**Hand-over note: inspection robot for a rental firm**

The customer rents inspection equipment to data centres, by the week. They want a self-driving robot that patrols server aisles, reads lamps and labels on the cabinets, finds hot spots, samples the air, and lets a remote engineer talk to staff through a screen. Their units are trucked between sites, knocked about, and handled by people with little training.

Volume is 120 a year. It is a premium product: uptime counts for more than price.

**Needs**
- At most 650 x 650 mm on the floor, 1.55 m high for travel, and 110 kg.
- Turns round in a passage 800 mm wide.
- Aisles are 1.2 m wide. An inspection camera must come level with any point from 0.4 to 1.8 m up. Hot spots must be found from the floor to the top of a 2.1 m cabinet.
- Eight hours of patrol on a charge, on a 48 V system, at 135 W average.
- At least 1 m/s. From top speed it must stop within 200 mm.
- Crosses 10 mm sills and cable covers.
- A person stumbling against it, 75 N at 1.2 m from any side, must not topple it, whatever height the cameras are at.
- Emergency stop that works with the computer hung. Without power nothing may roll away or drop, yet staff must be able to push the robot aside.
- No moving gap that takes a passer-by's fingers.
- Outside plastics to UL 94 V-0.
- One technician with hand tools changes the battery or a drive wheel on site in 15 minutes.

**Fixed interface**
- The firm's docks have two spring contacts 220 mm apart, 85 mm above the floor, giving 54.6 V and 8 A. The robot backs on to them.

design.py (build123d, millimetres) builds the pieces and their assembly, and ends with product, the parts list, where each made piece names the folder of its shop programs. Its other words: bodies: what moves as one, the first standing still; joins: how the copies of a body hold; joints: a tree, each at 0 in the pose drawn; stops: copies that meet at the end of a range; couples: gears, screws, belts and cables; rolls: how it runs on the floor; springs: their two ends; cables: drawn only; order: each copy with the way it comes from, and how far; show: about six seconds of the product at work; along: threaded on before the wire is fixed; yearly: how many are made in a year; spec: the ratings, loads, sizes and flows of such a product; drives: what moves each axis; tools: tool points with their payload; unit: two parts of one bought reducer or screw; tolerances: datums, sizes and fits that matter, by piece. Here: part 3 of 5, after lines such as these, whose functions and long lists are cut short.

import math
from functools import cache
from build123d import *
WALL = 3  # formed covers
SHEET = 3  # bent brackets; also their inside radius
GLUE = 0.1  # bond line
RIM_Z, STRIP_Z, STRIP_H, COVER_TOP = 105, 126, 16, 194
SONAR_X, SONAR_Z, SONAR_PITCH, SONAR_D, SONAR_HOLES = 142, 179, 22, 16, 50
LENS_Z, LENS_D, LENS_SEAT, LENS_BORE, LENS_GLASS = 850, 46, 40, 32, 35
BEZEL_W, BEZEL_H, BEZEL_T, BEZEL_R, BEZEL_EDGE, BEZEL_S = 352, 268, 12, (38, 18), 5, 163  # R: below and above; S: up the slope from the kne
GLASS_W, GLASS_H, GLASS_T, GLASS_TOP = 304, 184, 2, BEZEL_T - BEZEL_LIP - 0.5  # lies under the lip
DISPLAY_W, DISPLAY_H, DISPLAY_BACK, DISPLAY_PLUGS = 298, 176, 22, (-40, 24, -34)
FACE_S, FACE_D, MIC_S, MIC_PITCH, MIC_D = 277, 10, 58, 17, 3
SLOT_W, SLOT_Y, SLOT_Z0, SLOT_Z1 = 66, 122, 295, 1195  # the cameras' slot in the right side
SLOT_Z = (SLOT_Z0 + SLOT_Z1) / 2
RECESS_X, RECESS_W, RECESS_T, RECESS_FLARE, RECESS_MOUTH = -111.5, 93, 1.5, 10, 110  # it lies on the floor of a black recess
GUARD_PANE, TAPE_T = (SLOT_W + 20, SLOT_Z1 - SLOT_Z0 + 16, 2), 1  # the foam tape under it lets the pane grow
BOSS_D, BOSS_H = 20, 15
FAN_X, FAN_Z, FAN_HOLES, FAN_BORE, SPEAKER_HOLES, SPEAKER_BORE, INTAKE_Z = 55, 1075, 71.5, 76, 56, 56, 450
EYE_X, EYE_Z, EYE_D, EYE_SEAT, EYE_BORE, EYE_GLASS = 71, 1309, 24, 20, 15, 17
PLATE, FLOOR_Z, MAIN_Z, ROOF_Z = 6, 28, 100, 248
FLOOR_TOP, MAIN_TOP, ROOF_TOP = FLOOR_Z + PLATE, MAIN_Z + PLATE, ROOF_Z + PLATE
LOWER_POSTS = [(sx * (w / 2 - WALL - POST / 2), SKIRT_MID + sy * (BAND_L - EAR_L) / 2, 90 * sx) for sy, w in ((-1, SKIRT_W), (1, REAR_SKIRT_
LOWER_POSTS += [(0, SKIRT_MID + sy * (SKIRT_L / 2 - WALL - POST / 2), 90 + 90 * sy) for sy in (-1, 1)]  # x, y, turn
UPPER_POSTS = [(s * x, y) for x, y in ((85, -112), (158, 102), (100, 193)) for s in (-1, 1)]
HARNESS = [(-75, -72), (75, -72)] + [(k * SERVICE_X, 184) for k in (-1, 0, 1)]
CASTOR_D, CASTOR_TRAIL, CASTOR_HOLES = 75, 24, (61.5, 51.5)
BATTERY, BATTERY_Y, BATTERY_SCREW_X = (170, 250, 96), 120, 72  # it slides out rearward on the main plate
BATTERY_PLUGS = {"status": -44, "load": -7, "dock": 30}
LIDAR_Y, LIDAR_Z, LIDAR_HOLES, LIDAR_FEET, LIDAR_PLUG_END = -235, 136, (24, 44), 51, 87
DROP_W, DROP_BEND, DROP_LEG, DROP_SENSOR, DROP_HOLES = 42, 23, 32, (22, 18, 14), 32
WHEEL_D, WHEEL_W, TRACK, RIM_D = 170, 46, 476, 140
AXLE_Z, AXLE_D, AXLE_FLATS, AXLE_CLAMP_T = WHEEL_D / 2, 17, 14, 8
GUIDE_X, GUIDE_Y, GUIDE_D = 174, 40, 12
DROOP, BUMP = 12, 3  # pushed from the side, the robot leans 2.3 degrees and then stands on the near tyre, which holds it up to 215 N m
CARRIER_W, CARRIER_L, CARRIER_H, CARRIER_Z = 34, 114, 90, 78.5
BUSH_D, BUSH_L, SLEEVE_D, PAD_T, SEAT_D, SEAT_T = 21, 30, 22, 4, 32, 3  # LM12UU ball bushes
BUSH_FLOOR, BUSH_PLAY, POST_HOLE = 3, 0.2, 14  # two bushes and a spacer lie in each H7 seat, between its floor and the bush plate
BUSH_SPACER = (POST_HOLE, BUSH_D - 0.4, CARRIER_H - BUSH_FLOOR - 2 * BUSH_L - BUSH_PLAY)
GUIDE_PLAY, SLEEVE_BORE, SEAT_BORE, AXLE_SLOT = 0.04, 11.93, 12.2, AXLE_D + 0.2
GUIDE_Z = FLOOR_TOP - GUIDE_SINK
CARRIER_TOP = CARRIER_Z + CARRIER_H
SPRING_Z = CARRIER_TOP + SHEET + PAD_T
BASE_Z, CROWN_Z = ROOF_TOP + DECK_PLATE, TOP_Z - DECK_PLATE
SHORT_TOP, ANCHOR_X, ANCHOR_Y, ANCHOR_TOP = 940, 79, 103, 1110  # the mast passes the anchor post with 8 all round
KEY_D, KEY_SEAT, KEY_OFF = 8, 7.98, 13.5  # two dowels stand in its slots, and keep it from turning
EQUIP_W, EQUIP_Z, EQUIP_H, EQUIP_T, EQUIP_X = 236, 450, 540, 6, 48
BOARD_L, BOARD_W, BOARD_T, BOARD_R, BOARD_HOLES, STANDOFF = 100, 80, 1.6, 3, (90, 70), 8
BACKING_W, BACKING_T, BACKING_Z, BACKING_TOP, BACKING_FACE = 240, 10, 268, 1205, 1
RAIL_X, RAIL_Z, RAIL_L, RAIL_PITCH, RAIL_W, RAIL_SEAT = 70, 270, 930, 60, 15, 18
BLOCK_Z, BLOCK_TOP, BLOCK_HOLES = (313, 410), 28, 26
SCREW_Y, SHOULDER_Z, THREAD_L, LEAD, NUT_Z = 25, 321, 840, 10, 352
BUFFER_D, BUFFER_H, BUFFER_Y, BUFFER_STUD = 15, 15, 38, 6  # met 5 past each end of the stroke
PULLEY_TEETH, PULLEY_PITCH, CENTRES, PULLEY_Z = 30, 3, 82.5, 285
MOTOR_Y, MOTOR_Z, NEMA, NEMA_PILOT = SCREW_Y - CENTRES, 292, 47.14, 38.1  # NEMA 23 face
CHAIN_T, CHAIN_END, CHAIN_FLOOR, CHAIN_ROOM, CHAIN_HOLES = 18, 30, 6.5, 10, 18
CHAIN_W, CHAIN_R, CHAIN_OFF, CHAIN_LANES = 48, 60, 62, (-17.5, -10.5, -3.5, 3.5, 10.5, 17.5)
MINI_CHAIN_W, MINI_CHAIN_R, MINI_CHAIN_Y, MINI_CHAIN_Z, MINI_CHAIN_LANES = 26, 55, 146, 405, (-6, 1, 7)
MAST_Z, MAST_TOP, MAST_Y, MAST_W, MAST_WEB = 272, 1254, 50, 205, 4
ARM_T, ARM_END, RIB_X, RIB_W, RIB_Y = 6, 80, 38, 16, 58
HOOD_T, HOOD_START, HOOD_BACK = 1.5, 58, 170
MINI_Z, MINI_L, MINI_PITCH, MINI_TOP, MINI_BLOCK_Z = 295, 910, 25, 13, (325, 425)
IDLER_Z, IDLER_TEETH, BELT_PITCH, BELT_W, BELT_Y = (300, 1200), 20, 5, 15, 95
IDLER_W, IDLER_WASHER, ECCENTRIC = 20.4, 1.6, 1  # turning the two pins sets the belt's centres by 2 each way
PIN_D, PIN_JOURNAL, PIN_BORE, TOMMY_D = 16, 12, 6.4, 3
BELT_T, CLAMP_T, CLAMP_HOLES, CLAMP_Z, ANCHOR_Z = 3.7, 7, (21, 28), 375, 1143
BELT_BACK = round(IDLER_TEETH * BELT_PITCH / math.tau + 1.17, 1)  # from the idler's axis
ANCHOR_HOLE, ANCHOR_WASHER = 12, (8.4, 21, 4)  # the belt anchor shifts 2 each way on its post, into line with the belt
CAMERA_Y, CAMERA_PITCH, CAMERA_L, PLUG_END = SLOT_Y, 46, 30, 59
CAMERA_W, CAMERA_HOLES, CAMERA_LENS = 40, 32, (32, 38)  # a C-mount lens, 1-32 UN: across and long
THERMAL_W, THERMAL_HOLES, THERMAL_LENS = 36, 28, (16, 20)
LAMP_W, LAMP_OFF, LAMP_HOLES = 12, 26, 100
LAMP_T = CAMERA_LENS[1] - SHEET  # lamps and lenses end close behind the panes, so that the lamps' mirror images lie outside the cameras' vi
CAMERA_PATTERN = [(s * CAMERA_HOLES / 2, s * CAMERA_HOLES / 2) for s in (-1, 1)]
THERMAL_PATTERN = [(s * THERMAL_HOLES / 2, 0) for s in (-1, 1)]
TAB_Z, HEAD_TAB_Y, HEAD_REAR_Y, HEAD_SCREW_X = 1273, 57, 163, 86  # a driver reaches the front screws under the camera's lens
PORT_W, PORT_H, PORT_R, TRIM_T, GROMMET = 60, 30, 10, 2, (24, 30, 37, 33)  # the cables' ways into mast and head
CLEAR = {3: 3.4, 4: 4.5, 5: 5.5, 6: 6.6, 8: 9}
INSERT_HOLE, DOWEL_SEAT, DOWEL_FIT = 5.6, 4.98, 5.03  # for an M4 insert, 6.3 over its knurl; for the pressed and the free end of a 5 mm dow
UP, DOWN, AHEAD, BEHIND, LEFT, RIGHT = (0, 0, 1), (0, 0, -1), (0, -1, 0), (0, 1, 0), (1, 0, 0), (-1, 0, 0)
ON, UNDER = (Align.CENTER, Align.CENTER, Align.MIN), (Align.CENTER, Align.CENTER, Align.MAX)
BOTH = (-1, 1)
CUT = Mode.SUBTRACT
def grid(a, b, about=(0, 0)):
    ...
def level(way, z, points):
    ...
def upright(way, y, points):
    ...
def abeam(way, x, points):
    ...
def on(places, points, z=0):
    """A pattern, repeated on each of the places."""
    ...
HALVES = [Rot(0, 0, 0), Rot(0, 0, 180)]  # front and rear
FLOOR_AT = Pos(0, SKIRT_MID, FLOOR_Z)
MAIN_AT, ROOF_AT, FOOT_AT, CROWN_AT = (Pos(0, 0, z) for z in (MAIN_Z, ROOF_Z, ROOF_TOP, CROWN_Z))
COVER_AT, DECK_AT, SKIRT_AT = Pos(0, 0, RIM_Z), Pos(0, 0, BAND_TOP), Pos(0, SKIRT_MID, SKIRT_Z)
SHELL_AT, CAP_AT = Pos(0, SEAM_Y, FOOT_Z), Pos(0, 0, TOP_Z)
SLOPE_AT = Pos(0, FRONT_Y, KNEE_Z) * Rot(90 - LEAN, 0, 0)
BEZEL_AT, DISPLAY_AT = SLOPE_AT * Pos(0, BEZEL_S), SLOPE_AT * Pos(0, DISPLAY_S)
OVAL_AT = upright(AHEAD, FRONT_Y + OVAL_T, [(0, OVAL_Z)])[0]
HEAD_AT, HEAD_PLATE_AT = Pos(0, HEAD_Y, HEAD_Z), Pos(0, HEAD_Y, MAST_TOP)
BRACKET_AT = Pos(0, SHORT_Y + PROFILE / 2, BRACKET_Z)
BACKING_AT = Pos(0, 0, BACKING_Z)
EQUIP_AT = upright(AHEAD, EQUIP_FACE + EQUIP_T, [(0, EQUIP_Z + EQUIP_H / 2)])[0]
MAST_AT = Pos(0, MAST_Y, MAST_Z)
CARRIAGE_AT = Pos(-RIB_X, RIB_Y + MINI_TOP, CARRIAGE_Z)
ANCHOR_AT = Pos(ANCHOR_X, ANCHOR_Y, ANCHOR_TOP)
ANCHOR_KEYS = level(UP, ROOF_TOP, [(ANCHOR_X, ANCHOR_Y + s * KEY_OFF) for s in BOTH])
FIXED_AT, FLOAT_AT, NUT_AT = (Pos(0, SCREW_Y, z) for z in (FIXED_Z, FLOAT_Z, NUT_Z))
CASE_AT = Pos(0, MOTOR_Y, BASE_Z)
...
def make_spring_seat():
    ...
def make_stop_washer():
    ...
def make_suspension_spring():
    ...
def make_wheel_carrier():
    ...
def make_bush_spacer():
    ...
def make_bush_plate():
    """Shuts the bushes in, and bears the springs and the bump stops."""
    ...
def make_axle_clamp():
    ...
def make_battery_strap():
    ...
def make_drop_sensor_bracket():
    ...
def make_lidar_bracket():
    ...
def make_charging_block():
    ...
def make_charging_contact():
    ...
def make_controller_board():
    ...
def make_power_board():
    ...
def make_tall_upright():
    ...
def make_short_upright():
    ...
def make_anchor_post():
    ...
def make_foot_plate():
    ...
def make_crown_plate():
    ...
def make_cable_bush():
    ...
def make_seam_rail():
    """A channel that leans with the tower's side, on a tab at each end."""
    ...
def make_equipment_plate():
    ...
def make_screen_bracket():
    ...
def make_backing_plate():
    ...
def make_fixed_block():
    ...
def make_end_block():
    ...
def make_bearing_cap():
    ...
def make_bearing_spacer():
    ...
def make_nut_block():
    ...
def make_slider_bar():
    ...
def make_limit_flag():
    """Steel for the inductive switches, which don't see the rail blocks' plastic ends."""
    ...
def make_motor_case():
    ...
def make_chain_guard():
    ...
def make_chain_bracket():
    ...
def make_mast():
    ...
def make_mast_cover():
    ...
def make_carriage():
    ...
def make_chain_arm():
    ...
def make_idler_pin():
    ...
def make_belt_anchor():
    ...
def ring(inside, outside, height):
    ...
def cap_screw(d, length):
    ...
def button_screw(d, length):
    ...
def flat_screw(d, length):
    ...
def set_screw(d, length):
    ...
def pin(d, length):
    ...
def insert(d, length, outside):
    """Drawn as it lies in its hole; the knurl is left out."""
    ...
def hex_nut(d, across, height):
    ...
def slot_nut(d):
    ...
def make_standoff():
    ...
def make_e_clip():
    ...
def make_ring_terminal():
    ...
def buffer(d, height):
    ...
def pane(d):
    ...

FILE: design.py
@cache
def make_grommet():
    bore_d, hole, rim, lip = GROMMET
    with BuildPart() as grommet:
        disc(rim, 0, TRIM_T)
        disc(hole, -SHEET, 0)
        disc(lip, -SHEET - TRIM_T, -SHEET)
        chamfer(at_height(grommet, -SHEET - TRIM_T), 1.5)
        Hole(bore_d / 2)
    return grommet.part


@cache
def make_edge_trim():
    with BuildPart() as trim:
        for lap, z0, z1 in ((3, -HOOD_T - 1, -HOOD_T), (0, -HOOD_T, 0), (3, 0, 1)):
            with BuildSketch(Plane.XY.offset(z0)):
                RectangleRounded(PORT_W + 2 * lap, PORT_H + 2 * lap, PORT_R + lap)
                RectangleRounded(PORT_W - 2 * TRIM_T, PORT_H - 2 * TRIM_T, PORT_R - TRIM_T, mode=CUT)
            extrude(amount=z1 - z0)
    return trim.part


# Hub servo: its axis is z, the wheel's middle z = 0
AXLE_END = GUIDE_X - CARRIER_W / 2 - TRACK / 2


@cache
def make_hub_stator():
    with BuildPart() as stator:
        with BuildSketch():
            Circle(59)
            with PolarLocations(50, 24):
                Rectangle(20, 3, mode=CUT)
            with PolarLocations(26, 6):
                Circle(7, mode=CUT)
        extrude(amount=11, both=True)
        disc(AXLE_D, AXLE_END, 21)
        for s in BOTH:
            block(-AXLE_D, AXLE_D, s * AXLE_FLATS / 2, s * AXLE_D, AXLE_END, AXLE_END + CARRIER_W, CUT)
    return stator.part


@cache
def make_hub_rotor():
    w = WHEEL_W / 2
    with BuildPart() as rotor:
        revolve(turned([(14, -w), (RIM_D / 2, -w), (RIM_D / 2, w), (0, w), (0, w - 1.5), (17.5, w - 1.5), (17.5, 11.5), (22, 11.5), (22, w - 4), (60, w - 4),
                        (60, 4 - w), (22, 4 - w), (22, -11.5), (17.5, -11.5), (17.5, 1.5 - w), (14, 1.5 - w)]), Axis.Z)
    return rotor.part


@cache
def make_hub_encoder():
    with BuildPart() as encoder:
        disc(76, -14, -11)
        Hole(25)
    return encoder.part


@cache
def make_hub_brake():
    with BuildPart() as brake:
        disc(104, 11, 18.5)
        Hole(25)
    return brake.part


@cache
def make_tyre():
    with BuildPart() as tyre:
        disc(WHEEL_D, -WHEEL_W / 2, WHEEL_W / 2)
        fillet(tyre.edges().filter_by(GeomType.CIRCLE), 4)
        Hole(RIM_D / 2)
    return tyre.part


# Swivel castor, wheel trailing to +y
CASTOR_AXLE = Pos(0, CASTOR_TRAIL, CASTOR_D / 2 - MAIN_Z) * Rot(0, 90, 0)


@cache
def make_castor_plate():
    with BuildPart() as plate:
        with BuildSketch():
            RectangleRounded(77, 67, 6)
            with GridLocations(*CASTOR_HOLES, 2, 2):
                Circle(3.5, mode=CUT)
        extrude(amount=-2.5)
        revolve(turned([(0, -2.5), (0, -16.6), (7, -16.6), (7, -14.2), (5, -14.2), (5, -6.8), (23, -6.8), (18, -2.5)]), Axis.Z)  # ball race and king pin
    return plate.part


@cache
def make_castor_fork():
    axle = CASTOR_AXLE.position
    with BuildPart() as fork:
        extrude(bent(Plane.XZ, [(-17.25, -90), (-17.25, -12.75), (17.25, -12.75), (17.25, -90)], 2.5), amount=60, both=True)
        with BuildSketch(Plane.YZ):
            Polygon((-25, -11), (-25, -22), (axle.Y - 7, axle.Z - 9), (axle.Y + 7, axle.Z - 9), (axle.Y + 11, axle.Z), (25, -11), align=None)
        extrude(amount=30, both=True, mode=Mode.INTERSECT)
        disc(48, -11.5, -7)
        Hole(5.1)
        with Locations(CASTOR_AXLE):
            disc(8, -20, 20)
            disc(13, 18.5, 23)
            disc(13, -23, -18.5)
    return fork.part


@cache
def make_castor_wheel():
    with BuildPart() as wheel:
        disc(CASTOR_D, -12.5, 12.5)
        fillet(wheel.edges().filter_by(GeomType.CIRCLE), 4)
        for s in BOTH:
            disc(52, s * 6, s * 13, CUT)
        disc(18, -15.8, 15.8)
        Hole(4.1)
    return wheel.part


# Profile rails run along y and stand on z = 0
def rail_section(width, height, waist, room=0):
    w, neck = width / 2 + room, waist / 2 + room
    side = [(w, -room), (w, 0.35 * height), (neck, 0.5 * height), (neck, 0.62 * height), (w, 0.77 * height), (w, height + room)]
    with BuildSketch(Plane.XZ) as section:
        Polygon(*side, *[(-x, z) for x, z in side[::-1]], align=None)
    return section.sketch


def rail(width, height, waist, length, first, pitch, hole, head, sink):
    with BuildPart() as bar:
        extrude(rail_section(width, height, waist), amount=length, dir=BEHIND)
        with Locations(*[(0, y, height) for y in range(first, length, pitch)]):
            CounterBoreHole(hole / 2, head / 2, sink)
    return bar.part


def rail_block(section, width, length, low, top, pattern, d, depth):
    with BuildPart() as body:
        block(-width / 2, width / 2, -length / 2, length / 2, low, top)
        extrude(rail_section(*section, 0.05), amount=length, both=True, mode=CUT)
        holes(Location(), level(UP, top, grid(*pattern)), d, depth)
    return body.part


@cache
def make_lift_rail():
    return rail(RAIL_W, 15, 11, RAIL_L, 15, RAIL_PITCH, 4.5, 7.5, 5.3)


@cache
def make_lift_rail_block():
    return rail_block((RAIL_W, 15, 11), 34, 61.4, 4.3, BLOCK_TOP, (BLOCK_HOLES, BLOCK_HOLES), 4, 5)


@cache
def make_carriage_rail():
    return rail(12, 8, 10, MINI_L, 5, MINI_PITCH, 3.5, 6, 4.5)


@cache
def make_carriage_rail_block():
    return rail_block((12, 8, 10), 27, 34.7, 3, MINI_TOP, (20, 15), 3, 3.5)


# Ball screw 16 x 10, its shoulder on z = 0; belts and pulleys
@cache
def make_ball_screw():
    """The supplier grinds the ends to order; the ball track is left out."""
    with BuildPart() as screw:
        disc(16, 0, THREAD_L)
        disc(12, -36, 0)
        disc(10, -51, THREAD_L + 8)
        disc(9, THREAD_L + 8, THREAD_L + 9.15)  # groove for the clip
        disc(10, THREAD_L + 9.15, THREAD_L + 12)
        block(4.5, 6, -5, 5, -51, -36, CUT)  # flat for the pulley's set screw
    return screw.part


@cache
def make_ball_nut():
    with BuildPart() as nut:
        disc(48, -10, 0)
        block(-25, 25, -20, 20, -10, 0, Mode.INTERSECT)
        disc(28, 0, 47)
        Hole(8)
        with Locations(*[Rot(0, 0, turn) * Pos(19, 0) for turn in (0, 45, 135, 180, 225, 315)]):
            Hole(2.75)
    return nut.part


def toothed(teeth, pitch, land, depth):
    """A pulley's outline; land is how far its tips lie inside the pitch circle."""
    r = teeth * pitch / math.tau - land
    with BuildSketch() as outline:
        Circle(r)
        with PolarLocations(r, teeth):
            Polygon((0.3, 0.38 * pitch), (-depth, 0.2 * pitch), (-depth, -0.2 * pitch), (0.3, -0.38 * pitch), align=None, mode=CUT)
    return outline.sketch


@cache
def pulley(bore_d, flanges):
    """HTD 3M; the hub is at the top, z = 0, with its set screw toward +x."""
    with BuildPart() as body:
        extrude(toothed(PULLEY_TEETH, PULLEY_PITCH, 0.38, 1.3), amount=-20)
        disc(40, -7.5, 0, CUT)
        disc(20, -7.5, 0)
        for z in (-8.7, -20.2)[:flanges]:
            disc(32, z, z + 1.2)
        Hole(bore_d / 2)
        holes(Location(), abeam(LEFT, 10, [(0, -3.75)]), 4, 10)
    return body.part


@cache
def make_idler():
    with BuildPart() as idler:
        extrude(toothed(IDLER_TEETH, BELT_PITCH, 0.57, 2.2), amount=8.5, both=True)
        for s in BOTH:
            disc(36, s * 8.5, s * 10)
            disc(18.1, s * 6.4, s * 8.6, CUT)
        Hole(7.4)
    return idler.part


@cache
def make_idler_bearing():
    """The inner rings of its two 6801 bearings, with the tube between them."""
    with BuildPart() as rings:
        disc(14.7, -IDLER_W / 2, IDLER_W / 2)
        for s in BOTH:
            disc(18, s * 6.5, s * 8.5)
        Hole(PIN_JOURNAL / 2)
    return rings.part


def belt(teeth, pitch, centres, width, land, depth, back):
    """A toothed belt round two equal pulleys, one at the origin and one up y."""
    r, half = teeth * pitch / math.tau, teeth * pitch / 2

    def along(s, h):
        turn, s = divmod(s % (2 * (centres + half)), centres + half)
        a = max(s - centres, 0) / r
        x, y = (r + h) * math.cos(a), min(s, centres) + (r + h) * math.sin(a)
        return (-x, centres - y) if turn else (x, y)

    tooth = [(-0.33, 0), (-0.18, depth), (0.18, depth), (0.33, 0)]
    inside = Wire.make_polygon([(*along((k + u) * pitch, -land - h), -width / 2) for k in range(round(2 * centres / pitch) + teeth) for u, h in tooth])
    with BuildSketch(Plane.XY.offset(-width / 2)) as outside:
        with Locations((0, centres / 2)):
            SlotCenterToCenter(centres, 2 * back, rotation=90)
    with BuildPart() as loop:
        extrude(Face(outside.sketch.wire(), [inside]), amount=width, dir=UP, clean=False)
    return loop.part


@cache
def make_transfer_belt():
    return belt(PULLEY_TEETH, PULLEY_PITCH, CENTRES, 9, 0.37, 1.15, 15.2)


@cache
def make_carriage_belt():
    land = 0.56
    depth = BELT_T - (BELT_BACK - IDLER_TEETH * BELT_PITCH / math.tau) - land
    return belt(IDLER_TEETH, BELT_PITCH, IDLER_Z[1] - IDLER_Z[0], BELT_W, land, depth, BELT_BACK)


@cache
def chain_end(width):
    with BuildPart() as end:
        Box(width, CHAIN_END, CHAIN_T, align=ON)
        block(3 - width / 2, width / 2 - 3, -CHAIN_END, CHAIN_END, CHAIN_FLOOR, CHAIN_FLOOR + CHAIN_ROOM, CUT)
        holes(Location(), level(DOWN, 0, [(0, s * CHAIN_HOLES / 2) for s in BOTH]), 3, CHAIN_FLOOR)
    return end.part


@cache
def make_belt_clamp():
    with BuildPart() as clamp:
        Box(CLAMP_HOLES[0] + 8, CLAMP_HOLES[1] + 10, CLAMP_T, align=ON)
        block(-BELT_W / 2 - 0.2, BELT_W / 2 + 0.2, -30, 30, 0, BELT_T, CUT)  # its teeth are left out
        with GridLocations(*CLAMP_HOLES, 2, 2):
            Hole(CLEAR[3] / 2)
    return clamp.part


# Lift motor: its flange lies on z = 0 and its shaft points down
def motor_frame(z0, z1):
    with BuildSketch(Plane.XY.offset(z0)) as square:
        Rectangle(56.4, 56.4)
        chamfer(square.vertices(), 4)
    extrude(square.sketch, amount=z1 - z0)


@cache
def make_lift_motor_stator():
    with BuildPart() as motor:
        motor_frame(0, 76)
        disc(NEMA_PILOT, -1.6, 0)
        with GridLocations(NEMA + 10, NEMA + 10, 2, 2):
            block(-9.8, 9.8, -9.8, 9.8, 5, 76, CUT)
        with GridLocations(NEMA, NEMA, 2, 2):
            Hole(2.55)
        disc(38.6, 8, 66, CUT)
        Hole(4.03)
        block(-8, 8, -34, -28, 60, 72)  # socket
    return motor.part


@cache
def make_lift_motor_rotor():
    with BuildPart() as rotor:
        disc(8, -21, 122)
        disc(38, 8.1, 65.9)
        disc(34, 79, 84)  # brake disc
        disc(26, 118, 119)  # code disc
        block(3.5, 5, -5, 5, -21, -6, CUT)
    return rotor.part


@cache
def make_lift_brake():
    with BuildPart() as brake:
        disc(54, 76, 112)
        disc(35, 76, 84.2, CUT)
        Hole(4.5)
    return brake.part


@cache
def make_lift_encoder():
    with BuildPart() as encoder:
        disc(44, 112, 128)
        block(-8, 8, -28, -18, 115, 125)  # socket
        disc(30, 112, 124, CUT)
    return encoder.part


# Electrical units
@cache
def unit(name, fins=0):
    """A box on two flanges, with keyed sockets in its lid along the -y side."""
    (length, width, height), _, sockets = UNITS[name]
    with BuildPart() as box:
        Box(length, width, height, align=ON)
        fillet(box.edges().filter_by(Axis.Z), 3)
        Box(length + 2 * FLANGE_L, width - 8, FLANGE_T, align=ON)
        with GridLocations(length + FLANGE_L, 0, 2, 1):
            Hole(CLEAR[4] / 2)
        if fins:
            with GridLocations((length - 12) / fins, 0, fins, 1):
                block(-2.5, 2.5, 22 - width / 2, width, height - 8, height, CUT)
        with GridLocations((length - 8) / sockets, 0, sockets, 1):
            block(-7, 7, 4 - width / 2, 15 - width / 2, height, height + 5)
            block(-5.5, 5.5, 5.5 - width / 2, 13.5 - width / 2, height + 1, height + 5, CUT)
    return box.part


@cache
def make_battery():
    length, width, height = BATTERY
    with BuildPart() as pack:
        Box(length, width, height, align=ON)
        fillet(at_height(pack, height), 4)
        block(-length / 2, length / 2, width / 2, width / 2 + 14, 0, FLANGE_T)
        holes(BATTERY_AT, BATTERY_SCREWS, CLEAR[5], FLANGE_T)
        for x in BATTERY_PLUGS.values():  # keyed sockets, open upward
            block(x - 12, x + 12, width / 2, width / 2 + 14, height - 50, height - 26)
            block(x - 10, x + 10, width / 2 + 2, width / 2 + 12, height - 30, height - 26, CUT)
    return pack.part


@cache
def make_lidar():
    with BuildPart() as lidar:
        Box(60, 60, 48, align=ON)
        fillet(lidar.edges().filter_by(Axis.Z), 6)
        block(-20, 20, 30, 42, 6, 26)  # M12 sockets, with their plugs
        with Locations(*upright(BEHIND, 0, [(s * 10, 16) for s in BOTH])):
            Cylinder(7.5, LIDAR_PLUG_END, align=ON)
        holes(Pos(0, LIDAR_Y, LIDAR_Z), LIDAR_SCREWS, 3, SHEET + 5)
    return lidar.part


@cache
def make_lidar_hood():
    with BuildPart() as hood:
        revolve(turned([(0, 48), (27, 48), (22, 86), (0, 86)]), Axis.Z)
    return hood.part


@cache
def make_ultrasonic_sensor():
    with BuildPart() as sensor:
        with Locations((0, 0, -WALL)):
            Box(SONAR_HOLES + 7, 21, 14, align=UNDER)
        with GridLocations(SONAR_PITCH, 0, 2, 1):
            disc(SONAR_D, -WALL, 1.5)
            disc(SONAR_D - 3, 0.8, 1.5, CUT)
        holes(SONARS[0], SONAR_SCREWS[:2], 3, WALL + 7)
    return sensor.part


@cache
def make_drop_sensor():
    width, length, height = DROP_SENSOR
    with BuildPart() as sensor:
        Box(width, length, height, align=ON)
        Box(DROP_HOLES + 8, length, FLANGE_T, align=ON)
        block(-8, 8, -length / 2, 1 - length / 2, height / 2 - 3, height / 2 + 3, CUT)  # window
        holes(DROPS[0], DROP_SCREWS[:2], CLEAR[3], FLANGE_T)
    return sensor.part


def camera(width, lens, pattern):
    across, front = lens
    with BuildPart() as body:
        Box(width, width, CAMERA_L, align=UNDER)
        chamfer(body.edges().filter_by(Axis.Z), 1.5)
        disc(across, 0, front)
        disc(across - 6, front - 0.5, front, CUT)
        block(-7, 7, -6, 6, -PLUG_END, -CAMERA_L)  # socket, with its RJ45 plug
        holes(Location(), level(UP, 0, pattern), 3, 6)
    return body.part


@cache
def make_inspection_camera():
    return camera(CAMERA_W, CAMERA_LENS, CAMERA_PATTERN)


@cache
def make_thermal_camera():
    return camera(THERMAL_W, THERMAL_LENS, THERMAL_PATTERN)


@cache
def make_fill_lamp():
    with BuildPart() as lamp:
        Box(LAMP_W, LAMP_HOLES + 24, LAMP_T, align=ON)
        fillet(at_height(lamp, LAMP_T).filter_by(Axis.Y), 4)
        holes(Location(), level(DOWN, 0, [(0, s * LAMP_HOLES / 2) for s in BOTH]), 3, 8)
    return lamp.part


@cache
def make_depth_camera():
    with BuildPart() as bar:
        with BuildSketch():
            SlotOverall(2 * EYE_X + 26, 26)
        extrude(amount=-21)
        with GridLocations(2 * EYE_X, 0, 2, 1):
            disc(16, 0, 5)
        with GridLocations(80, 0, 2, 1):
            Hole(CLEAR[3] / 2)
    return bar.part


@cache
def window_unit(height, depth, nose):
    """What looks out through the oval window."""
    with BuildPart() as body:
        Box(56, height, depth, align=ON)
        fillet(body.edges().filter_by(Axis.Z), 4)
        disc(nose, depth, 41)
        disc(nose - 4, 39, 41, CUT)
        holes(Location(), level(DOWN, 0, [(s * 22, 0) for s in BOTH]), 4, 7)
    return body.part


@cache
def make_display():
    with BuildPart() as display:
        with BuildSketch(Plane.XY.offset(GLASS_TOP - GLASS_T)):
            RectangleRounded(GLASS_W, GLASS_H, 6)
        extrude(amount=GLASS_T)
        with BuildSketch(Plane.XY.offset(-DISPLAY_BACK)):
            RectangleRounded(DISPLAY_W, DISPLAY_H, 6)
        extrude(amount=DISPLAY_BACK + GLASS_TOP - GLASS_T)
        x, y, z = DISPLAY_PLUGS
        block(0, 50, -1.5 * y, 1.5 * y, z - 7, -DISPLAY_BACK)  # sockets for video, touch (USB) and supply, with their plugs
        for s in (-1, 0, 1):
            block(x, 0, s * y - 10, s * y + 10, z - 5, z + 5)
        holes(DISPLAY_AT, DISPLAY_SCREWS, 4, SHEET + 7)
    return display.part


@cache
def make_face_camera():
    with BuildPart() as body:
        Box(30, 10, 6, align=UNDER)
        disc(FACE_D - 0.4, 0, BEZEL_T - 1)
        disc(5, BEZEL_T - 2, BEZEL_T, CUT)
    return body.part


@cache
def make_microphone_array():
    with BuildPart() as array:
        Box(6 * MIC_PITCH + 8, 14, 9, align=UNDER)
        with GridLocations(MIC_PITCH, 0, 6, 1):
            bore(MIC_D, 1)
    return array.part


@cache
def make_limit_switch():
    with BuildPart() as switch:
        disc(8, -30, 0)
    return switch.part


@cache
def operator():
    """The bush of a 22 mm panel switch; the panel's face is z = 0."""
    with BuildPart() as body:
        disc(29.5, 0, 11)
        disc(22, -14, 0)
        disc(18.2, 4, 11, CUT)
    return body.part


@cache
def contact_block():
    with BuildPart() as body:
        block(-15, 15, -19, 19, -45, -14)
        with GridLocations(14, 38, 2, 2):  # wire entries
            block(-4.5, 4.5, -4, 4, -39.5, -30.5, CUT)
    return body.part


@cache
def make_stop_button_head():
    with BuildPart() as head:
        disc(40, 20, 39)
        fillet(at_height(head, 39), 8)
        disc(18, 9, 20)
    return head.part


@cache
def make_charging_socket():
    with BuildPart() as body:
        disc(29.5, 0, 6)  # with its cap
        disc(22, -42, 0)
    return body.part


@cache
def switch_knob():
    with BuildPart() as knob:
        disc(18, 4.1, 14)
        block(-4, 4, -16, 16, 12, 26)
    return knob.part


@cache
def make_fan():
    with BuildPart() as fan:
        with BuildSketch():
            RectangleRounded(80, 80, 4)
            Circle(38, mode=CUT)
            Circle(16)
            with PolarLocations(27, 4, 45):
                Rectangle(24, 3)
            with GridLocations(FAN_HOLES, FAN_HOLES, 2, 2):
                Circle(2.15, mode=CUT)
        extrude(amount=-25)
        with Locations(*[Rot(0, 0, turn) * Pos(25, 0, -12) * Rot(40, 0, 0) for turn in range(0, 360, 72)]):
            Box(22, 20, 1.2)
    return fan.part


@cache
def make_speaker():
    with BuildPart() as speaker:
        with BuildSketch():
            RectangleRounded(66, 66, 5)
            with GridLocations(SPEAKER_HOLES, SPEAKER_HOLES, 2, 2):
                Circle(CLEAR[4] / 2, mode=CUT)
        extrude(amount=-5)
        revolve(turned([(0, -33), (22, -33), (22, -20), (16, -20), (31, -5), (0, -5)]), Axis.Z)
        revolve(turned([(0, -12), (8, -14), (28, 0), (0, 0)]), Axis.Z, mode=CUT)
    return speaker.part


# One guard window lies on the recess's floor and one on the mast cover, both outside, so that a push presses them on to their tape
WINDOW_TAPES = [abeam(RIGHT, x, [(SLOT_Y, SLOT_Z)])[0] for x in (RECESS_X - RECESS_T / 2, -MAST_W / 2 - HOOD_T)]


# Every copy's place
PLACES = {
    "Floor plate": [FLOOR_AT],
    "Main plate": [MAIN_AT],
    "Top plate": [ROOF_AT],
    "Lower post": [Pos(x, y, FLOOR_TOP) * Rot(0, 0, turn) for x, y, turn in LOWER_POSTS],
    "Upper post": level(UP, MAIN_TOP, UPPER_POSTS),
    "Guide post": level(UP, GUIDE_Z, GUIDES),
    "Stop sleeve": level(UP, FLOOR_TOP, GUIDES),
    "Stop washer": level(UP, CARRIER_Z - DROOP - PAD_T, GUIDES) + level(UP, CARRIER_TOP + SHEET, GUIDES),
    "Suspension spring": level(UP, SPRING_Z, GUIDES),
    "Spring seat": level(DOWN, ROOF_Z, GUIDES),
    "Wheel carrier": CARRIERS,
    "Axle clamp": on(CARRIERS, [(0, 0)], AXLE_Z - AXLE_FLATS / 2 - AXLE_CLAMP_T - CARRIER_Z),
    "Guide bush": [c * Pos(0, s * GUIDE_Y, BUSH_FLOOR + z) for c in CARRIERS for s in BOTH for z in (0, BUSH_L + BUSH_SPACER[2])],
    "Bush spacer": on(CARRIERS, [(0, s * GUIDE_Y) for s in BOTH], BUSH_FLOOR + BUSH_L),
    "Bush plate": on(CARRIERS, [(0, 0)], CARRIER_H),
    "Bush plate screw": BUSH_PLATE_SCREWS,
    "Axle screw": AXLE_SCREWS,
    "Hub stator": HUBS,
    "Hub encoder": HUBS,
    "Hub brake": HUBS,
    "Hub bearing inner": [hub * Pos(0, 0, z) for hub in HUBS for z in (-21.5, 11)],
    "Hub bearing outer": [hub * Pos(0, 0, z) for hub in HUBS for z in (-21.5, 11.5)],
    "Hub rotor": HUBS,
    "Tyre": HUBS,
    "Castor plate": CASTORS,
    "Castor fork": CASTORS,
    "Castor wheel": [c * CASTOR_AXLE for c in CASTORS],
    "Castor screw": CASTOR_SCREWS,
    "Floor screw": FLOOR_SCREWS,
    "Main plate screw": MAIN_SCREWS,
    "Post screw": POST_SCREWS,
    "Top plate screw": ROOF_SCREWS,
    "Battery": [BATTERY_AT],
    "Battery screw": BATTERY_SCREWS,
    "Battery strap": STRAPS,
    "Strap screw": STRAP_SCREWS,
    "Lidar bracket": [Pos(0, LIDAR_Y, MAIN_TOP)],
    "Lidar": [Pos(0, LIDAR_Y, LIDAR_Z)],
    "Lidar hood": [Pos(0, LIDAR_Y, LIDAR_Z)],
    "Lidar screw": LIDAR_SCREWS,
    "Lidar bracket screw": LIDAR_FOOT_SCREWS,
    "Drop sensor": DROPS,
    "Drop sensor screw": DROP_SCREWS,
    "Drop sensor bracket": DROP_BRACKETS,
    "Drop bracket screw": DROP_BRACKET_SCREWS,
    "Charging block": [CHARGE_AT],
    "Charging contact": CONTACTS,
    "Contact screw": CONTACT_SCREWS,
    "Ring terminal": on(TERMINAL_SCREWS, [(0, 0)], -1),
    "Terminal screw": TERMINAL_SCREWS,
    "Charging block screw": CHARGE_SCREWS,
    **{name: places for name, (_, places, _) in UNITS.items()},
    "Base unit screw, thread lock": unit_screws(BASE_UNITS),
    "Tower unit screw": unit_screws(TOWER_UNITS),
    "Standoff": STANDOFFS,
    "Controller board": on(CONTROLLERS, [(0, 0)], STANDOFF),
    "Power board": on(POWER_BOARDS, [(0, 0)], STANDOFF),
    "Board screw": on(STANDOFFS, [(0, 0)], STANDOFF + BOARD_T),
    "Skirt": [SKIRT_AT],
    "Rear skirt": [SKIRT_AT * HALVES[1]],
    "Skirt screw": SKIRT_SCREWS,
    "Base cover": [half * COVER_AT for half in HALVES],
    "Cover block": COVER_BLOCKS,
    "Cover insert": sunk(COVER_SCREWS, PLATE),
    "Cover screw": COVER_SCREWS,
    "Light strip": [half * Pos(0, 0, STRIP_Z) for half in HALVES],
    "Safety edge": [half * COVER_AT for half in HALVES],
    "Filler band": [HALVES[1] * Pos(0, 0, COVER_TOP + GLUE)],
    "Ultrasonic sensor": SONARS,
    "Ultrasonic sensor screw": SONAR_SCREWS,
    "Deck": [DECK_AT],
    "Deck screw": DECK_SCREWS,
    "Foot plate": [FOOT_AT],
    "Short upright": level(UP, BASE_Z, SHORT_UPRIGHTS),
    "Tall upright": level(UP, BASE_Z, TALL_UPRIGHTS),
    "Anchor post": [Pos(ANCHOR_X, ANCHOR_Y, BASE_Z)],
    "Anchor dowel": ANCHOR_KEYS,
    "Upright screw": UPRIGHT_SCREWS,
    "Crown plate": [CROWN_AT],
    "Crown screw": CROWN_SCREWS,
    "Tower bolt": TOWER_BOLTS,
    "Cable bush": level(UP, BASE_Z, HARNESS),
    "Seam rail": SEAM_RAILS,

    "Seam rail screw": SEAM_SCREWS,
    "Slot nut": sunk(BACKING_SCREWS, BACKING_T) + sunk(EQUIP_SCREWS, EQUIP_T) + sunk(BRACKET_SCREWS + PANEL_SCREWS, SHEET),
    "Shell slot nut": sunk(REAR_SCREWS, WALL + BOSS_H) + sunk(GUARD_SCREWS, SHEET),
    "Backing plate": [BACKING_AT],
    "Backing screw": BACKING_SCREWS,
    "Lift rail": upright(BEHIND, 0, [(s * RAIL_X, RAIL_Z) for s in BOTH]),
    "Lift rail block": RAIL_BLOCKS,
    "Rail screw": RAIL_SCREWS,
    "Limit switch": LIMITS,
    "Limit switch nut": [s * Pos(0, 0, -2 - BACKING_T - 4) for s in LIMITS],
    "Fixed block": [FIXED_AT],
    "End block": [FLOAT_AT],
    "Dowel": DOWELS,
    "Bearing block screw": HOUSING_SCREWS,
    "Fixed bearing inner": level(UP, SHOULDER_Z - 8, [(0, SCREW_Y)]) + level(UP, SHOULDER_Z - 16, [(0, SCREW_Y)]),
    "Fixed bearing outer": level(UP, SHOULDER_Z - 8, [(0, SCREW_Y)]) + level(UP, SHOULDER_Z - 16, [(0, SCREW_Y)]),
    "Bearing cap": [Pos(0, SCREW_Y, SHOULDER_Z)],
    "Bearing cap screw": CAP_SCREWS,
    "Bearing spacer": [Pos(0, SCREW_Y, SHOULDER_Z - 22)],
    "Lock nut": [Pos(0, SCREW_Y, SHOULDER_Z - 29)],
    "End bearing inner": [Pos(0, SCREW_Y, SHOULDER_Z + THREAD_L)],
    "End bearing outer": [Pos(0, SCREW_Y, SHOULDER_Z + THREAD_L)],
    "Screw clip": [Pos(0, SCREW_Y, SHOULDER_Z + THREAD_L + 8.025)],
    "Ball screw": [Pos(0, SCREW_Y, SHOULDER_Z)],
    "Ball nut": [NUT_AT],
    "Nut block": [NUT_AT],
    "Ball nut screw": NUT_SCREWS,
    "Screw pulley": [Pos(0, SCREW_Y, PULLEY_Z) * Rot(0, 0, 6)],
    "Motor pulley": [Pos(0, MOTOR_Y, PULLEY_Z)],
    "Set screw": [Pos(0, y, PULLEY_Z - 3.75) * Rot(0, 0, turn) * Pos(flat + 6, 0) * Rot(0, 90, 0) for y, turn, flat in ((SCREW_Y, 6, 4.5), (MOTOR_Y, 0, 3.5))],
    "Transfer belt": [Pos(0, MOTOR_Y, PULLEY_Z - 13.85)],
    "Motor case": [CASE_AT],
    "Case screw": CASE_SCREWS,
    "Lift motor stator": [Pos(0, MOTOR_Y, MOTOR_Z)],
    "Lift motor rotor": [Pos(0, MOTOR_Y, MOTOR_Z)],
    "Lift brake": [Pos(0, MOTOR_Y, MOTOR_Z)],
    "Lift encoder": [Pos(0, MOTOR_Y, MOTOR_Z)],
    "Motor screw": MOTOR_SCREWS,
    "Lift buffer": BUFFERS,
    "Slider bar": BARS,
    "Limit flag": [FLAG_AT],
    "Flag screw": FLAG_SCREWS,
    "Mast": [MAST_AT],
    "Slider screw": SLIDER_SCREWS,
    "Nut block screw": NUT_BLOCK_SCREWS,
    "Mast cover": [MAST_AT],
    "Window tape": WINDOW_TAPES,
    "Guard window": sunk(WINDOW_TAPES, -TAPE_T),
    "Camera recess": [RECESS_AT],
    "Recess screw": RECESS_SCREWS,
    "Edge trim": [PORT_AT],
    "Mast cover screw": HOOD_SCREWS,
    "Chain bracket": [CHAIN_AT],
    "Chain arm": [CHAIN_ARM_AT],
    "Chain bracket screw, thread lock": CHAIN_SCREWS,
    "Drag chain end": CHAIN_ENDS[:2],
    "Carriage chain end": CHAIN_ENDS[2:],
    "Chain end screw": CHAIN_END_SCREWS,
    "Chain guard": [GUARD_AT],
    "Guard screw": GUARD_SCREWS,
    "Carriage rail": upright(BEHIND, RIB_Y, [(-RIB_X, MINI_Z)]),
    "Carriage rail block": MINI_BLOCKS,
    "Carriage rail screw": MINI_SCREWS,
    "Carriage buffer": MINI_BUFFERS,
    "Idler": IDLERS,
    "Idler bearing": IDLERS,
    "Idler pin": IDLERS,
    "Idler washer": sunk(IDLER_SCREWS, IDLER_WASHER),
    "Idler screw": IDLER_SCREWS,
    "Carriage belt": IDLERS[:1],
    "Belt clamp": CLAMPS,
    "Clamp screw": CLAMP_SCREWS,
    "Belt anchor": [ANCHOR_AT],
    "Anchor washer": [ANCHOR_AT * Pos(0, 0, SHEET)],
    "Anchor screw": [ANCHOR_AT * Pos(0, 0, SHEET + ANCHOR_WASHER[2])],
    "Carriage": [CARRIAGE_AT],
    "Carriage screw": CARRIAGE_SCREWS,
    "Inspection camera": CAMERAS,
    "Thermal camera": [THERMAL_AT],
    "Thermal camera screw": THERMAL_SCREWS,
    "Camera screw": CAMERA_SCREWS,
    "Fill lamp": LAMPS,
    "Lamp screw": LAMP_SCREWS,
    "Equipment plate": [EQUIP_AT],
    "Equipment screw": EQUIP_SCREWS,
    "Screen bracket": [BRACKET_AT],
    "Bracket screw": BRACKET_SCREWS + TAB_SCREWS,
    "Network camera": [NETWORK_CAMERA],
    "Air sampler": [SAMPLER],
    "Sensor screw": SENSOR_SCREWS,
    "Front shell": [SHELL_AT],
    "Rear shell": [SHELL_AT],
    "Shell boss": FRONT_BOSSES + REAR_BOSSES,
    "Front shell screw": FRONT_SCREWS,
    "Rear shell screw": REAR_SCREWS,
    "Rear side screw": REAR_SIDE_SCREWS,
    "Oval window": [OVAL_AT],
    "Lens ring": LENSES,
    "Lens window": LENSES,
    "Screen bezel": [BEZEL_AT],
    "Display": [DISPLAY_AT],
    "Display screw": DISPLAY_SCREWS,
    "Face camera": [SLOPE_AT * Pos(0, FACE_S)],
    "Microphone array": [SLOPE_AT * Pos(0, MIC_S)],
    "Switch panel": [SWITCH_PANEL_AT],
    "Stop panel": [STOP_PANEL_AT],
    "Front panel": [FRONT_PANEL_AT],
    "Panel screw": PANEL_SCREWS,
    "Stop button": STOP_BUTTONS,
    "Stop button contacts": STOP_BUTTONS,
    "Stop button head": STOP_BUTTONS,
    "Main switch": MAIN_SWITCH,
    "Main switch knob": MAIN_SWITCH,
    "Main switch contacts": MAIN_SWITCH,
    "Brake release": BRAKE_RELEASE,
    "Brake release knob": BRAKE_RELEASE,
    "Brake release contacts": BRAKE_RELEASE,
    "Charging socket": CHARGE_SOCKET,
    "Panel nut": sunk(STOP_BUTTONS + SWITCHES, SHEET + 5),
    "Fan": FANS,
    "Fan screw": FAN_SCREWS,
    "Speaker": SPEAKER,
    "Speaker screw": SPEAKER_SCREWS,
    "Vent nut": [p * Rot(180, 0, 0) for p in sunk(FAN_SCREWS, SHEET + 25) + sunk(SPEAKER_SCREWS, SHEET + 5)],
    "Top cap": [CAP_AT],
    "Top cap screw": TOP_SCREWS,
    "Head plate": [HEAD_PLATE_AT],
    "Grommet": [GROMMET_AT],
    "Head plate screw": HEAD_PLATE_SCREWS,
    "Head front": [HEAD_AT],
    "Head rear": [HEAD_AT],
    "Head insert": sunk(HEAD_FRONT_SCREWS, SHEET) + sunk(DEPTH_SCREWS, 21),
    "Head screw": HEAD_FRONT_SCREWS + HEAD_REAR_SCREWS,
    "Depth camera": upright(AHEAD, HEAD_TAB_Y, [(0, EYE_Z)]),
    "Depth camera screw": DEPTH_SCREWS,
    "Eye ring": EYES,
    "Eye window": EYES,
}

if __name__ == "__main__":
    assembly = Compound(children=[
        *[place * make_floor_plate() for place in PLACES["Floor plate"]],  # Floor plate
        *[place * make_main_plate() for place in PLACES["Main plate"]],  # Main plate
        *[place * make_top_plate() for place in PLACES["Top plate"]],  # Top plate
        *[place * make_lower_post() for place in PLACES["Lower post"]],  # Lower post
        *[place * make_upper_post() for place in PLACES["Upper post"]],  # Upper post
        *[place * make_guide_post() for place in PLACES["Guide post"]],  # Guide post
        *[place * make_stop_sleeve() for place in PLACES["Stop sleeve"]],  # Stop sleeve
        *[place * make_stop_washer() for place in PLACES["Stop washer"]],  # Stop washer
        *[place * make_suspension_spring() for place in PLACES["Suspension spring"]],  # Suspension spring
        *[place * make_spring_seat() for place in PLACES["Spring seat"]],  # Spring seat
        *[place * make_wheel_carrier() for place in PLACES["Wheel carrier"]],  # Wheel carrier
        *[place * make_axle_clamp() for place in PLACES["Axle clamp"]],  # Axle clamp
        *[place * ring(GUIDE_D + GUIDE_PLAY, BUSH_D, BUSH_L) for place in PLACES["Guide bush"]],  # Guide bush
        *[place * make_bush_spacer() for place in PLACES["Bush spacer"]],  # Bush spacer
        *[place * make_bush_plate() for place in PLACES["Bush plate"]],  # Bush plate
        *[place * cap_screw(4, 12) for place in PLACES["Bush plate screw"]],  # Bush plate screw
        *[place * cap_screw(5, 16) for place in PLACES["Axle screw"]],  # Axle screw
        *[place * make_hub_stator() for place in PLACES["Hub stator"]],  # Hub stator
        *[place * make_hub_encoder() for place in PLACES["Hub encoder"]],  # Hub encoder
        *[place * make_hub_brake() for place in PLACES["Hub brake"]],  # Hub brake
        *[place * ring(AXLE_D, 25, 10) for place in PLACES["Hub bearing inner"]],  # Hub bearing inner
        *[place * ring(25.1, 35, 10) for place in PLACES["Hub bearing outer"]],  # Hub bearing outer
        *[place * make_hub_rotor() for place in PLACES["Hub rotor"]],  # Hub rotor
        *[place * make_tyre() for place in PLACES["Tyre"]],  # Tyre
        *[place * make_castor_plate() for place in PLACES["Castor plate"]],  # Castor plate
        *[place * make_castor_fork() for place in PLACES["Castor fork"]],  # Castor fork
        *[place * make_castor_wheel() for place in PLACES["Castor wheel"]],  # Castor wheel
        *[place * button_screw(6, 8) for place in PLACES["Castor screw"]],  # Castor screw
        *[place * button_screw(6, 16) for place in PLACES["Floor screw"]],  # Floor screw
        *[place * flat_screw(6, 16) for place in PLACES["Main plate screw"]],  # Main plate screw
        *[place * flat_screw(6, 16) for place in PLACES["Post screw"]],  # Post screw
        *[place * button_screw(6, 16) for place in PLACES["Top plate screw"]],  # Top plate screw
        *[place * make_battery() for place in PLACES["Battery"]],  # Battery
        *[place * cap_screw(5, 8) for place in PLACES["Battery screw"]],  # Battery screw
        *[place * make_battery_strap() for place in PLACES["Battery strap"]],  # Battery strap
        *[place * cap_screw(5, 8) for place in PLACES["Strap screw"]],  # Strap screw
        *[place * make_lidar_bracket() for place in PLACES["Lidar bracket"]],  # Lidar bracket
        *[place * make_lidar() for place in PLACES["Lidar"]],  # Lidar
        *[place * make_lidar_hood() for place in PLACES["Lidar hood"]],  # Lidar hood
        *[place * cap_screw(3, 6) for place in PLACES["Lidar screw"]],  # Lidar screw
        *[place * cap_screw(4, 8) for place in PLACES["Lidar bracket screw"]],  # Lidar bracket screw
        *[place * make_drop_sensor() for place in PLACES["Drop sensor"]],  # Drop sensor
        *[place * cap_screw(3, 6) for place in PLACES["Drop sensor screw"]],  # Drop sensor screw
        *[place * make_drop_sensor_bracket() for place in PLACES["Drop sensor bracket"]],  # Drop sensor bracket
        *[place * cap_screw(4, 8) for place in PLACES["Drop bracket screw"]],  # Drop bracket screw
        *[place * make_charging_block() for place in PLACES["Charging block"]],  # Charging block
        *[place * make_charging_contact() for place in PLACES["Charging contact"]],  # Charging contact
        *[place * flat_screw(3, 10) for place in PLACES["Contact screw"]],  # Contact screw
        *[place * make_ring_terminal() for place in PLACES["Ring terminal"]],  # Ring terminal
        *[place * cap_screw(3, 4) for place in PLACES["Terminal screw"]],  # Terminal screw
        *[place * cap_screw(5, 16) for place in PLACES["Charging block screw"]],  # Charging block screw
        *[place * unit("Wheel driver", 12) for place in PLACES["Wheel driver"]],  # Wheel driver
        *[place * unit("Safety relay") for place in PLACES["Safety relay"]],  # Safety relay
        *[place * unit("Drive contactor") for place in PLACES["Drive contactor"]],  # Drive contactor
        *[place * unit("Inrush limiter") for place in PLACES["Inrush limiter"]],  # Inrush limiter
        *[place * unit("Regulator", 8) for place in PLACES["Regulator"]],  # Regulator
        *[place * unit("Charge relay") for place in PLACES["Charge relay"]],  # Charge relay
        *[place * unit("Inertial unit") for place in PLACES["Inertial unit"]],  # Inertial unit
        *[place * unit("Stepper driver", 10) for place in PLACES["Stepper driver"]],  # Stepper driver
        *[place * unit("Converter", 10) for place in PLACES["Converter"]],  # Converter
        *[place * unit("Network switch") for place in PLACES["Network switch"]],  # Network switch
        *[place * unit("Router") for place in PLACES["Router"]],  # Router
        *[place * unit("Computer", 14) for place in PLACES["Computer"]],  # Computer
        *[place * cap_screw(4, 8) for place in PLACES["Base unit screw, thread lock"]],  # Base unit screw, thread lock
        *[place * cap_screw(4, 8) for place in PLACES["Tower unit screw"]],  # Tower unit screw
        *[place * make_standoff() for place in PLACES["Standoff"]],  # Standoff
        *[place * make_controller_board() for place in PLACES["Controller board"]],  # Controller board
        *[place * make_power_board() for place in PLACES["Power board"]],  # Power board
        *[place * cap_screw(3, 6) for place in PLACES["Board screw"]],  # Board screw
        *[place * make_skirt() for place in PLACES["Skirt"]],  # Skirt
        *[place * make_rear_skirt() for place in PLACES["Rear skirt"]],  # Rear skirt
        *[place * button_screw(4, 12) for place in PLACES["Skirt screw"]],  # Skirt screw
        *[place * make_base_cover() for place in PLACES["Base cover"]],  # Base cover
        *[place * make_cover_block() for place in PLACES["Cover block"]],  # Cover block
        *[place * insert(4, 8, INSERT_HOLE) for place in PLACES["Cover insert"]],  # Cover insert
        *[place * button_screw(4, 12) for place in PLACES["Cover screw"]],  # Cover screw
        *[place * make_light_strip() for place in PLACES["Light strip"]],  # Light strip
        *[place * make_safety_edge() for place in PLACES["Safety edge"]],  # Safety edge
        *[place * make_filler_band() for place in PLACES["Filler band"]],  # Filler band
        *[place * make_ultrasonic_sensor() for place in PLACES["Ultrasonic sensor"]],  # Ultrasonic sensor
        *[place * button_screw(3, 8) for place in PLACES["Ultrasonic sensor screw"]],  # Ultrasonic sensor screw
        *[place * make_deck() for place in PLACES["Deck"]],  # Deck
        *[place * button_screw(4, 8) for place in PLACES["Deck screw"]],  # Deck screw
        *[place * make_foot_plate() for place in PLACES["Foot plate"]],  # Foot plate
        *[place * make_short_upright() for place in PLACES["Short upright"]],  # Short upright
        *[place * make_tall_upright() for place in PLACES["Tall upright"]],  # Tall upright
        *[place * make_anchor_post() for place in PLACES["Anchor post"]],  # Anchor post
        *[place * pin(KEY_D, 16) for place in PLACES["Anchor dowel"]],  # Anchor dowel
        *[place * button_screw(8, 25) for place in PLACES["Upright screw"]],  # Upright screw
        *[place * make_crown_plate() for place in PLACES["Crown plate"]],  # Crown plate
        *[place * flat_screw(8, 25) for place in PLACES["Crown screw"]],  # Crown screw
        *[place * cap_screw(6, 14) for place in PLACES["Tower bolt"]],  # Tower bolt
        *[place * make_cable_bush() for place in PLACES["Cable bush"]],  # Cable bush
        *[place * make_seam_rail() for place in PLACES["Seam rail"]],  # Seam rail
        *[place * button_screw(5, 10) for place in PLACES["Seam rail screw"]],  # Seam rail screw
        *[place * slot_nut(5) for place in PLACES["Slot nut"]],  # Slot nut
        *[place * slot_nut(4) for place in PLACES["Shell slot nut"]],  # Shell slot nut
        *[place * make_backing_plate() for place in PLACES["Backing plate"]],  # Backing plate
        *[place * cap_screw(5, 16) for place in PLACES["Backing screw"]],  # Backing screw
        *[place * make_lift_rail() for place in PLACES["Lift rail"]],  # Lift rail
        *[place * make_lift_rail_block() for place in PLACES["Lift rail block"]],  # Lift rail block
        *[place * cap_screw(4, 16) for place in PLACES["Rail screw"]],  # Rail screw
        *[place * make_limit_switch() for place in PLACES["Limit switch"]],  # Limit switch
        *[place * hex_nut(8, 13, 4) for place in PLACES["Limit switch nut"]],  # Limit switch nut
        *[place * make_fixed_block() for place in PLACES["Fixed block"]],  # Fixed block
        *[place * make_end_block() for place in PLACES["End block"]],  # End block
        *[place * pin(5, 16) for place in PLACES["Dowel"]],  # Dowel
        *[place * cap_screw(6, 20) for place in PLACES["Bearing block screw"]],  # Bearing block screw
        *[place * ring(12, 17.1, 8) for place in PLACES["Fixed bearing inner"]],  # Fixed bearing inner
        *[place * ring(17.2, 28, 8) for place in PLACES["Fixed bearing outer"]],  # Fixed bearing outer
        *[place * make_bearing_cap() for place in PLACES["Bearing cap"]],  # Bearing cap
        *[place * cap_screw(4, 12) for place in PLACES["Bearing cap screw"]],  # Bearing cap screw
        *[place * make_bearing_spacer() for place in PLACES["Bearing spacer"]],  # Bearing spacer
        *[place * hex_nut(12, 19, 7) for place in PLACES["Lock nut"]],  # Lock nut
        *[place * ring(10, 15.1, 8) for place in PLACES["End bearing inner"]],  # End bearing inner
        *[place * ring(15.2, 26, 8) for place in PLACES["End bearing outer"]],  # End bearing outer
        *[place * make_e_clip() for place in PLACES["Screw clip"]],  # Screw clip
        *[place * make_ball_screw() for place in PLACES["Ball screw"]],  # Ball screw
        *[place * make_ball_nut() for place in PLACES["Ball nut"]],  # Ball nut
        *[place * make_nut_block() for place in PLACES["Nut block"]],  # Nut block
        *[place * cap_screw(5, 20) for place in PLACES["Ball nut screw"]],  # Ball nut screw
        *[place * pulley(10, 2) for place in PLACES["Screw pulley"]],  # Screw pulley
        *[place * pulley(8, 1) for place in PLACES["Motor pulley"]],  # Motor pulley
        *[place * set_screw(4, 6) for place in PLACES["Set screw"]],  # Set screw
        *[place * make_transfer_belt() for place in PLACES["Transfer belt"]],  # Transfer belt
        *[place * make_motor_case() for place in PLACES["Motor case"]],  # Motor case
        *[place * cap_screw(5, 35) for place in PLACES["Case screw"]],  # Case screw
        *[place * make_lift_motor_stator() for place in PLACES["Lift motor stator"]],  # Lift motor stator
        *[place * make_lift_motor_rotor() for place in PLACES["Lift motor rotor"]],  # Lift motor rotor
        *[place * make_lift_brake() for place in PLACES["Lift brake"]],  # Lift brake
        *[place * make_lift_encoder() for place in PLACES["Lift encoder"]],  # Lift encoder
        *[place * cap_screw(4, 12) for place in PLACES["Motor screw"]],  # Motor screw
        *[place * buffer(BUFFER_D, BUFFER_H) for place in PLACES["Lift buffer"]],  # Lift buffer
        *[place * make_slider_bar() for place in PLACES["Slider bar"]],  # Slider bar
        *[place * make_limit_flag() for place in PLACES["Limit flag"]],  # Limit flag
        *[place * cap_screw(3, 6) for place in PLACES["Flag screw"]],  # Flag screw
        *[place * make_mast() for place in PLACES["Mast"]],  # Mast
        *[place * cap_screw(4, 30) for place in PLACES["Slider screw"]],  # Slider screw
        *[place * cap_screw(5, 16) for place in PLACES["Nut block screw"]],  # Nut block screw
        *[place * make_mast_cover() for place in PLACES["Mast cover"]],  # Mast cover
        *[place * make_window_tape() for place in PLACES["Window tape"]],  # Window tape
        *[place * make_guard_window() for place in PLACES["Guard window"]],  # Guard window
        *[place * make_camera_recess() for place in PLACES["Camera recess"]],  # Camera recess
        *[place * button_screw(4, 8) for place in PLACES["Recess screw"]],  # Recess screw
        *[place * make_edge_trim() for place in PLACES["Edge trim"]],  # Edge trim
        *[place * button_screw(3, 6) for place in PLACES["Mast cover screw"]],  # Mast cover screw
        *[place * make_chain_bracket() for place in PLACES["Chain bracket"]],  # Chain bracket
        *[place * make_chain_arm() for place in PLACES["Chain arm"]],  # Chain arm
        *[place * cap_screw(3, 6) for place in PLACES["Chain bracket screw, thread lock"]],  # Chain bracket screw, thread lock
        *[place * chain_end(CHAIN_W) for place in PLACES["Drag chain end"]],  # Drag chain end
        *[place * chain_end(MINI_CHAIN_W) for place in PLACES["Carriage chain end"]],  # Carriage chain end
        *[place * button_screw(3, 8) for place in PLACES["Chain end screw"]],  # Chain end screw
        *[place * make_chain_guard() for place in PLACES["Chain guard"]],  # Chain guard
        *[place * flat_screw(4, 10) for place in PLACES["Guard screw"]],  # Guard screw
        *[place * make_carriage_rail() for place in PLACES["Carriage rail"]],  # Carriage rail
        *[place * make_carriage_rail_block() for place in PLACES["Carriage rail block"]],  # Carriage rail block
        *[place * cap_screw(3, 10) for place in PLACES["Carriage rail screw"]],  # Carriage rail screw
        *[place * buffer(10, 10) for place in PLACES["Carriage buffer"]],  # Carriage buffer
        *[place * make_idler() for place in PLACES["Idler"]],  # Idler
        *[place * make_idler_bearing() for place in PLACES["Idler bearing"]],  # Idler bearing
        *[place * make_idler_pin() for place in PLACES["Idler pin"]],  # Idler pin
        *[place * ring(6.4, 18, IDLER_WASHER) for place in PLACES["Idler washer"]],  # Idler washer
        *[place * cap_screw(6, 55) for place in PLACES["Idler screw"]],  # Idler screw
        *[place * make_carriage_belt() for place in PLACES["Carriage belt"]],  # Carriage belt
        *[place * make_belt_clamp() for place in PLACES["Belt clamp"]],  # Belt clamp
        *[place * cap_screw(3, 10) for place in PLACES["Clamp screw"]],  # Clamp screw
        *[place * make_belt_anchor() for place in PLACES["Belt anchor"]],  # Belt anchor
        *[place * ring(*ANCHOR_WASHER) for place in PLACES["Anchor washer"]],  # Anchor washer
        *[place * button_screw(8, 20) for place in PLACES["Anchor screw"]],  # Anchor screw
        *[place * make_carriage() for place in PLACES["Carriage"]],  # Carriage
        *[place * cap_screw(3, 6) for place in PLACES["Carriage screw"]],  # Carriage screw
        *[place * make_inspection_camera() for place in PLACES["Inspection camera"]],  # Inspection camera
        *[place * make_thermal_camera() for place in PLACES["Thermal camera"]],  # Thermal camera
        *[place * cap_screw(3, 12) for place in PLACES["Thermal camera screw"]],  # Thermal camera screw
        *[place * cap_screw(3, 8) for place in PLACES["Camera screw"]],  # Camera screw
        *[place * make_fill_lamp() for place in PLACES["Fill lamp"]],  # Fill lamp
        *[place * cap_screw(3, 10) for place in PLACES["Lamp screw"]],  # Lamp screw
        *[place * make_equipment_plate() for place in PLACES["Equipment plate"]],  # Equipment plate
        *[place * cap_screw(5, 12) for place in PLACES["Equipment screw"]],  # Equipment screw
        *[place * make_screen_bracket() for place in PLACES["Screen bracket"]],  # Screen bracket
        *[place * button_screw(5, 10) for place in PLACES["Bracket screw"]],  # Bracket screw
        *[place * window_unit(44, 26, 30) for place in PLACES["Network camera"]],  # Network camera
        *[place * window_unit(50, 32, 12) for place in PLACES["Air sampler"]],  # Air sampler
        *[place * cap_screw(4, 8) for place in PLACES["Sensor screw"]],  # Sensor screw
        *[place * make_front_shell() for place in PLACES["Front shell"]],  # Front shell
        *[place * make_rear_shell() for place in PLACES["Rear shell"]],  # Rear shell
        *[place * make_shell_boss() for place in PLACES["Shell boss"]],  # Shell boss
        *[place * button_screw(4, 8) for place in PLACES["Front shell screw"]],  # Front shell screw
        *[place * button_screw(4, 25) for place in PLACES["Rear shell screw"]],  # Rear shell screw
        *[place * button_screw(4, 8) for place in PLACES["Rear side screw"]],  # Rear side screw
        *[place * make_oval_window() for place in PLACES["Oval window"]],  # Oval window
        *[place * make_lens_ring() for place in PLACES["Lens ring"]],  # Lens ring
        *[place * pane(LENS_GLASS) for place in PLACES["Lens window"]],  # Lens window
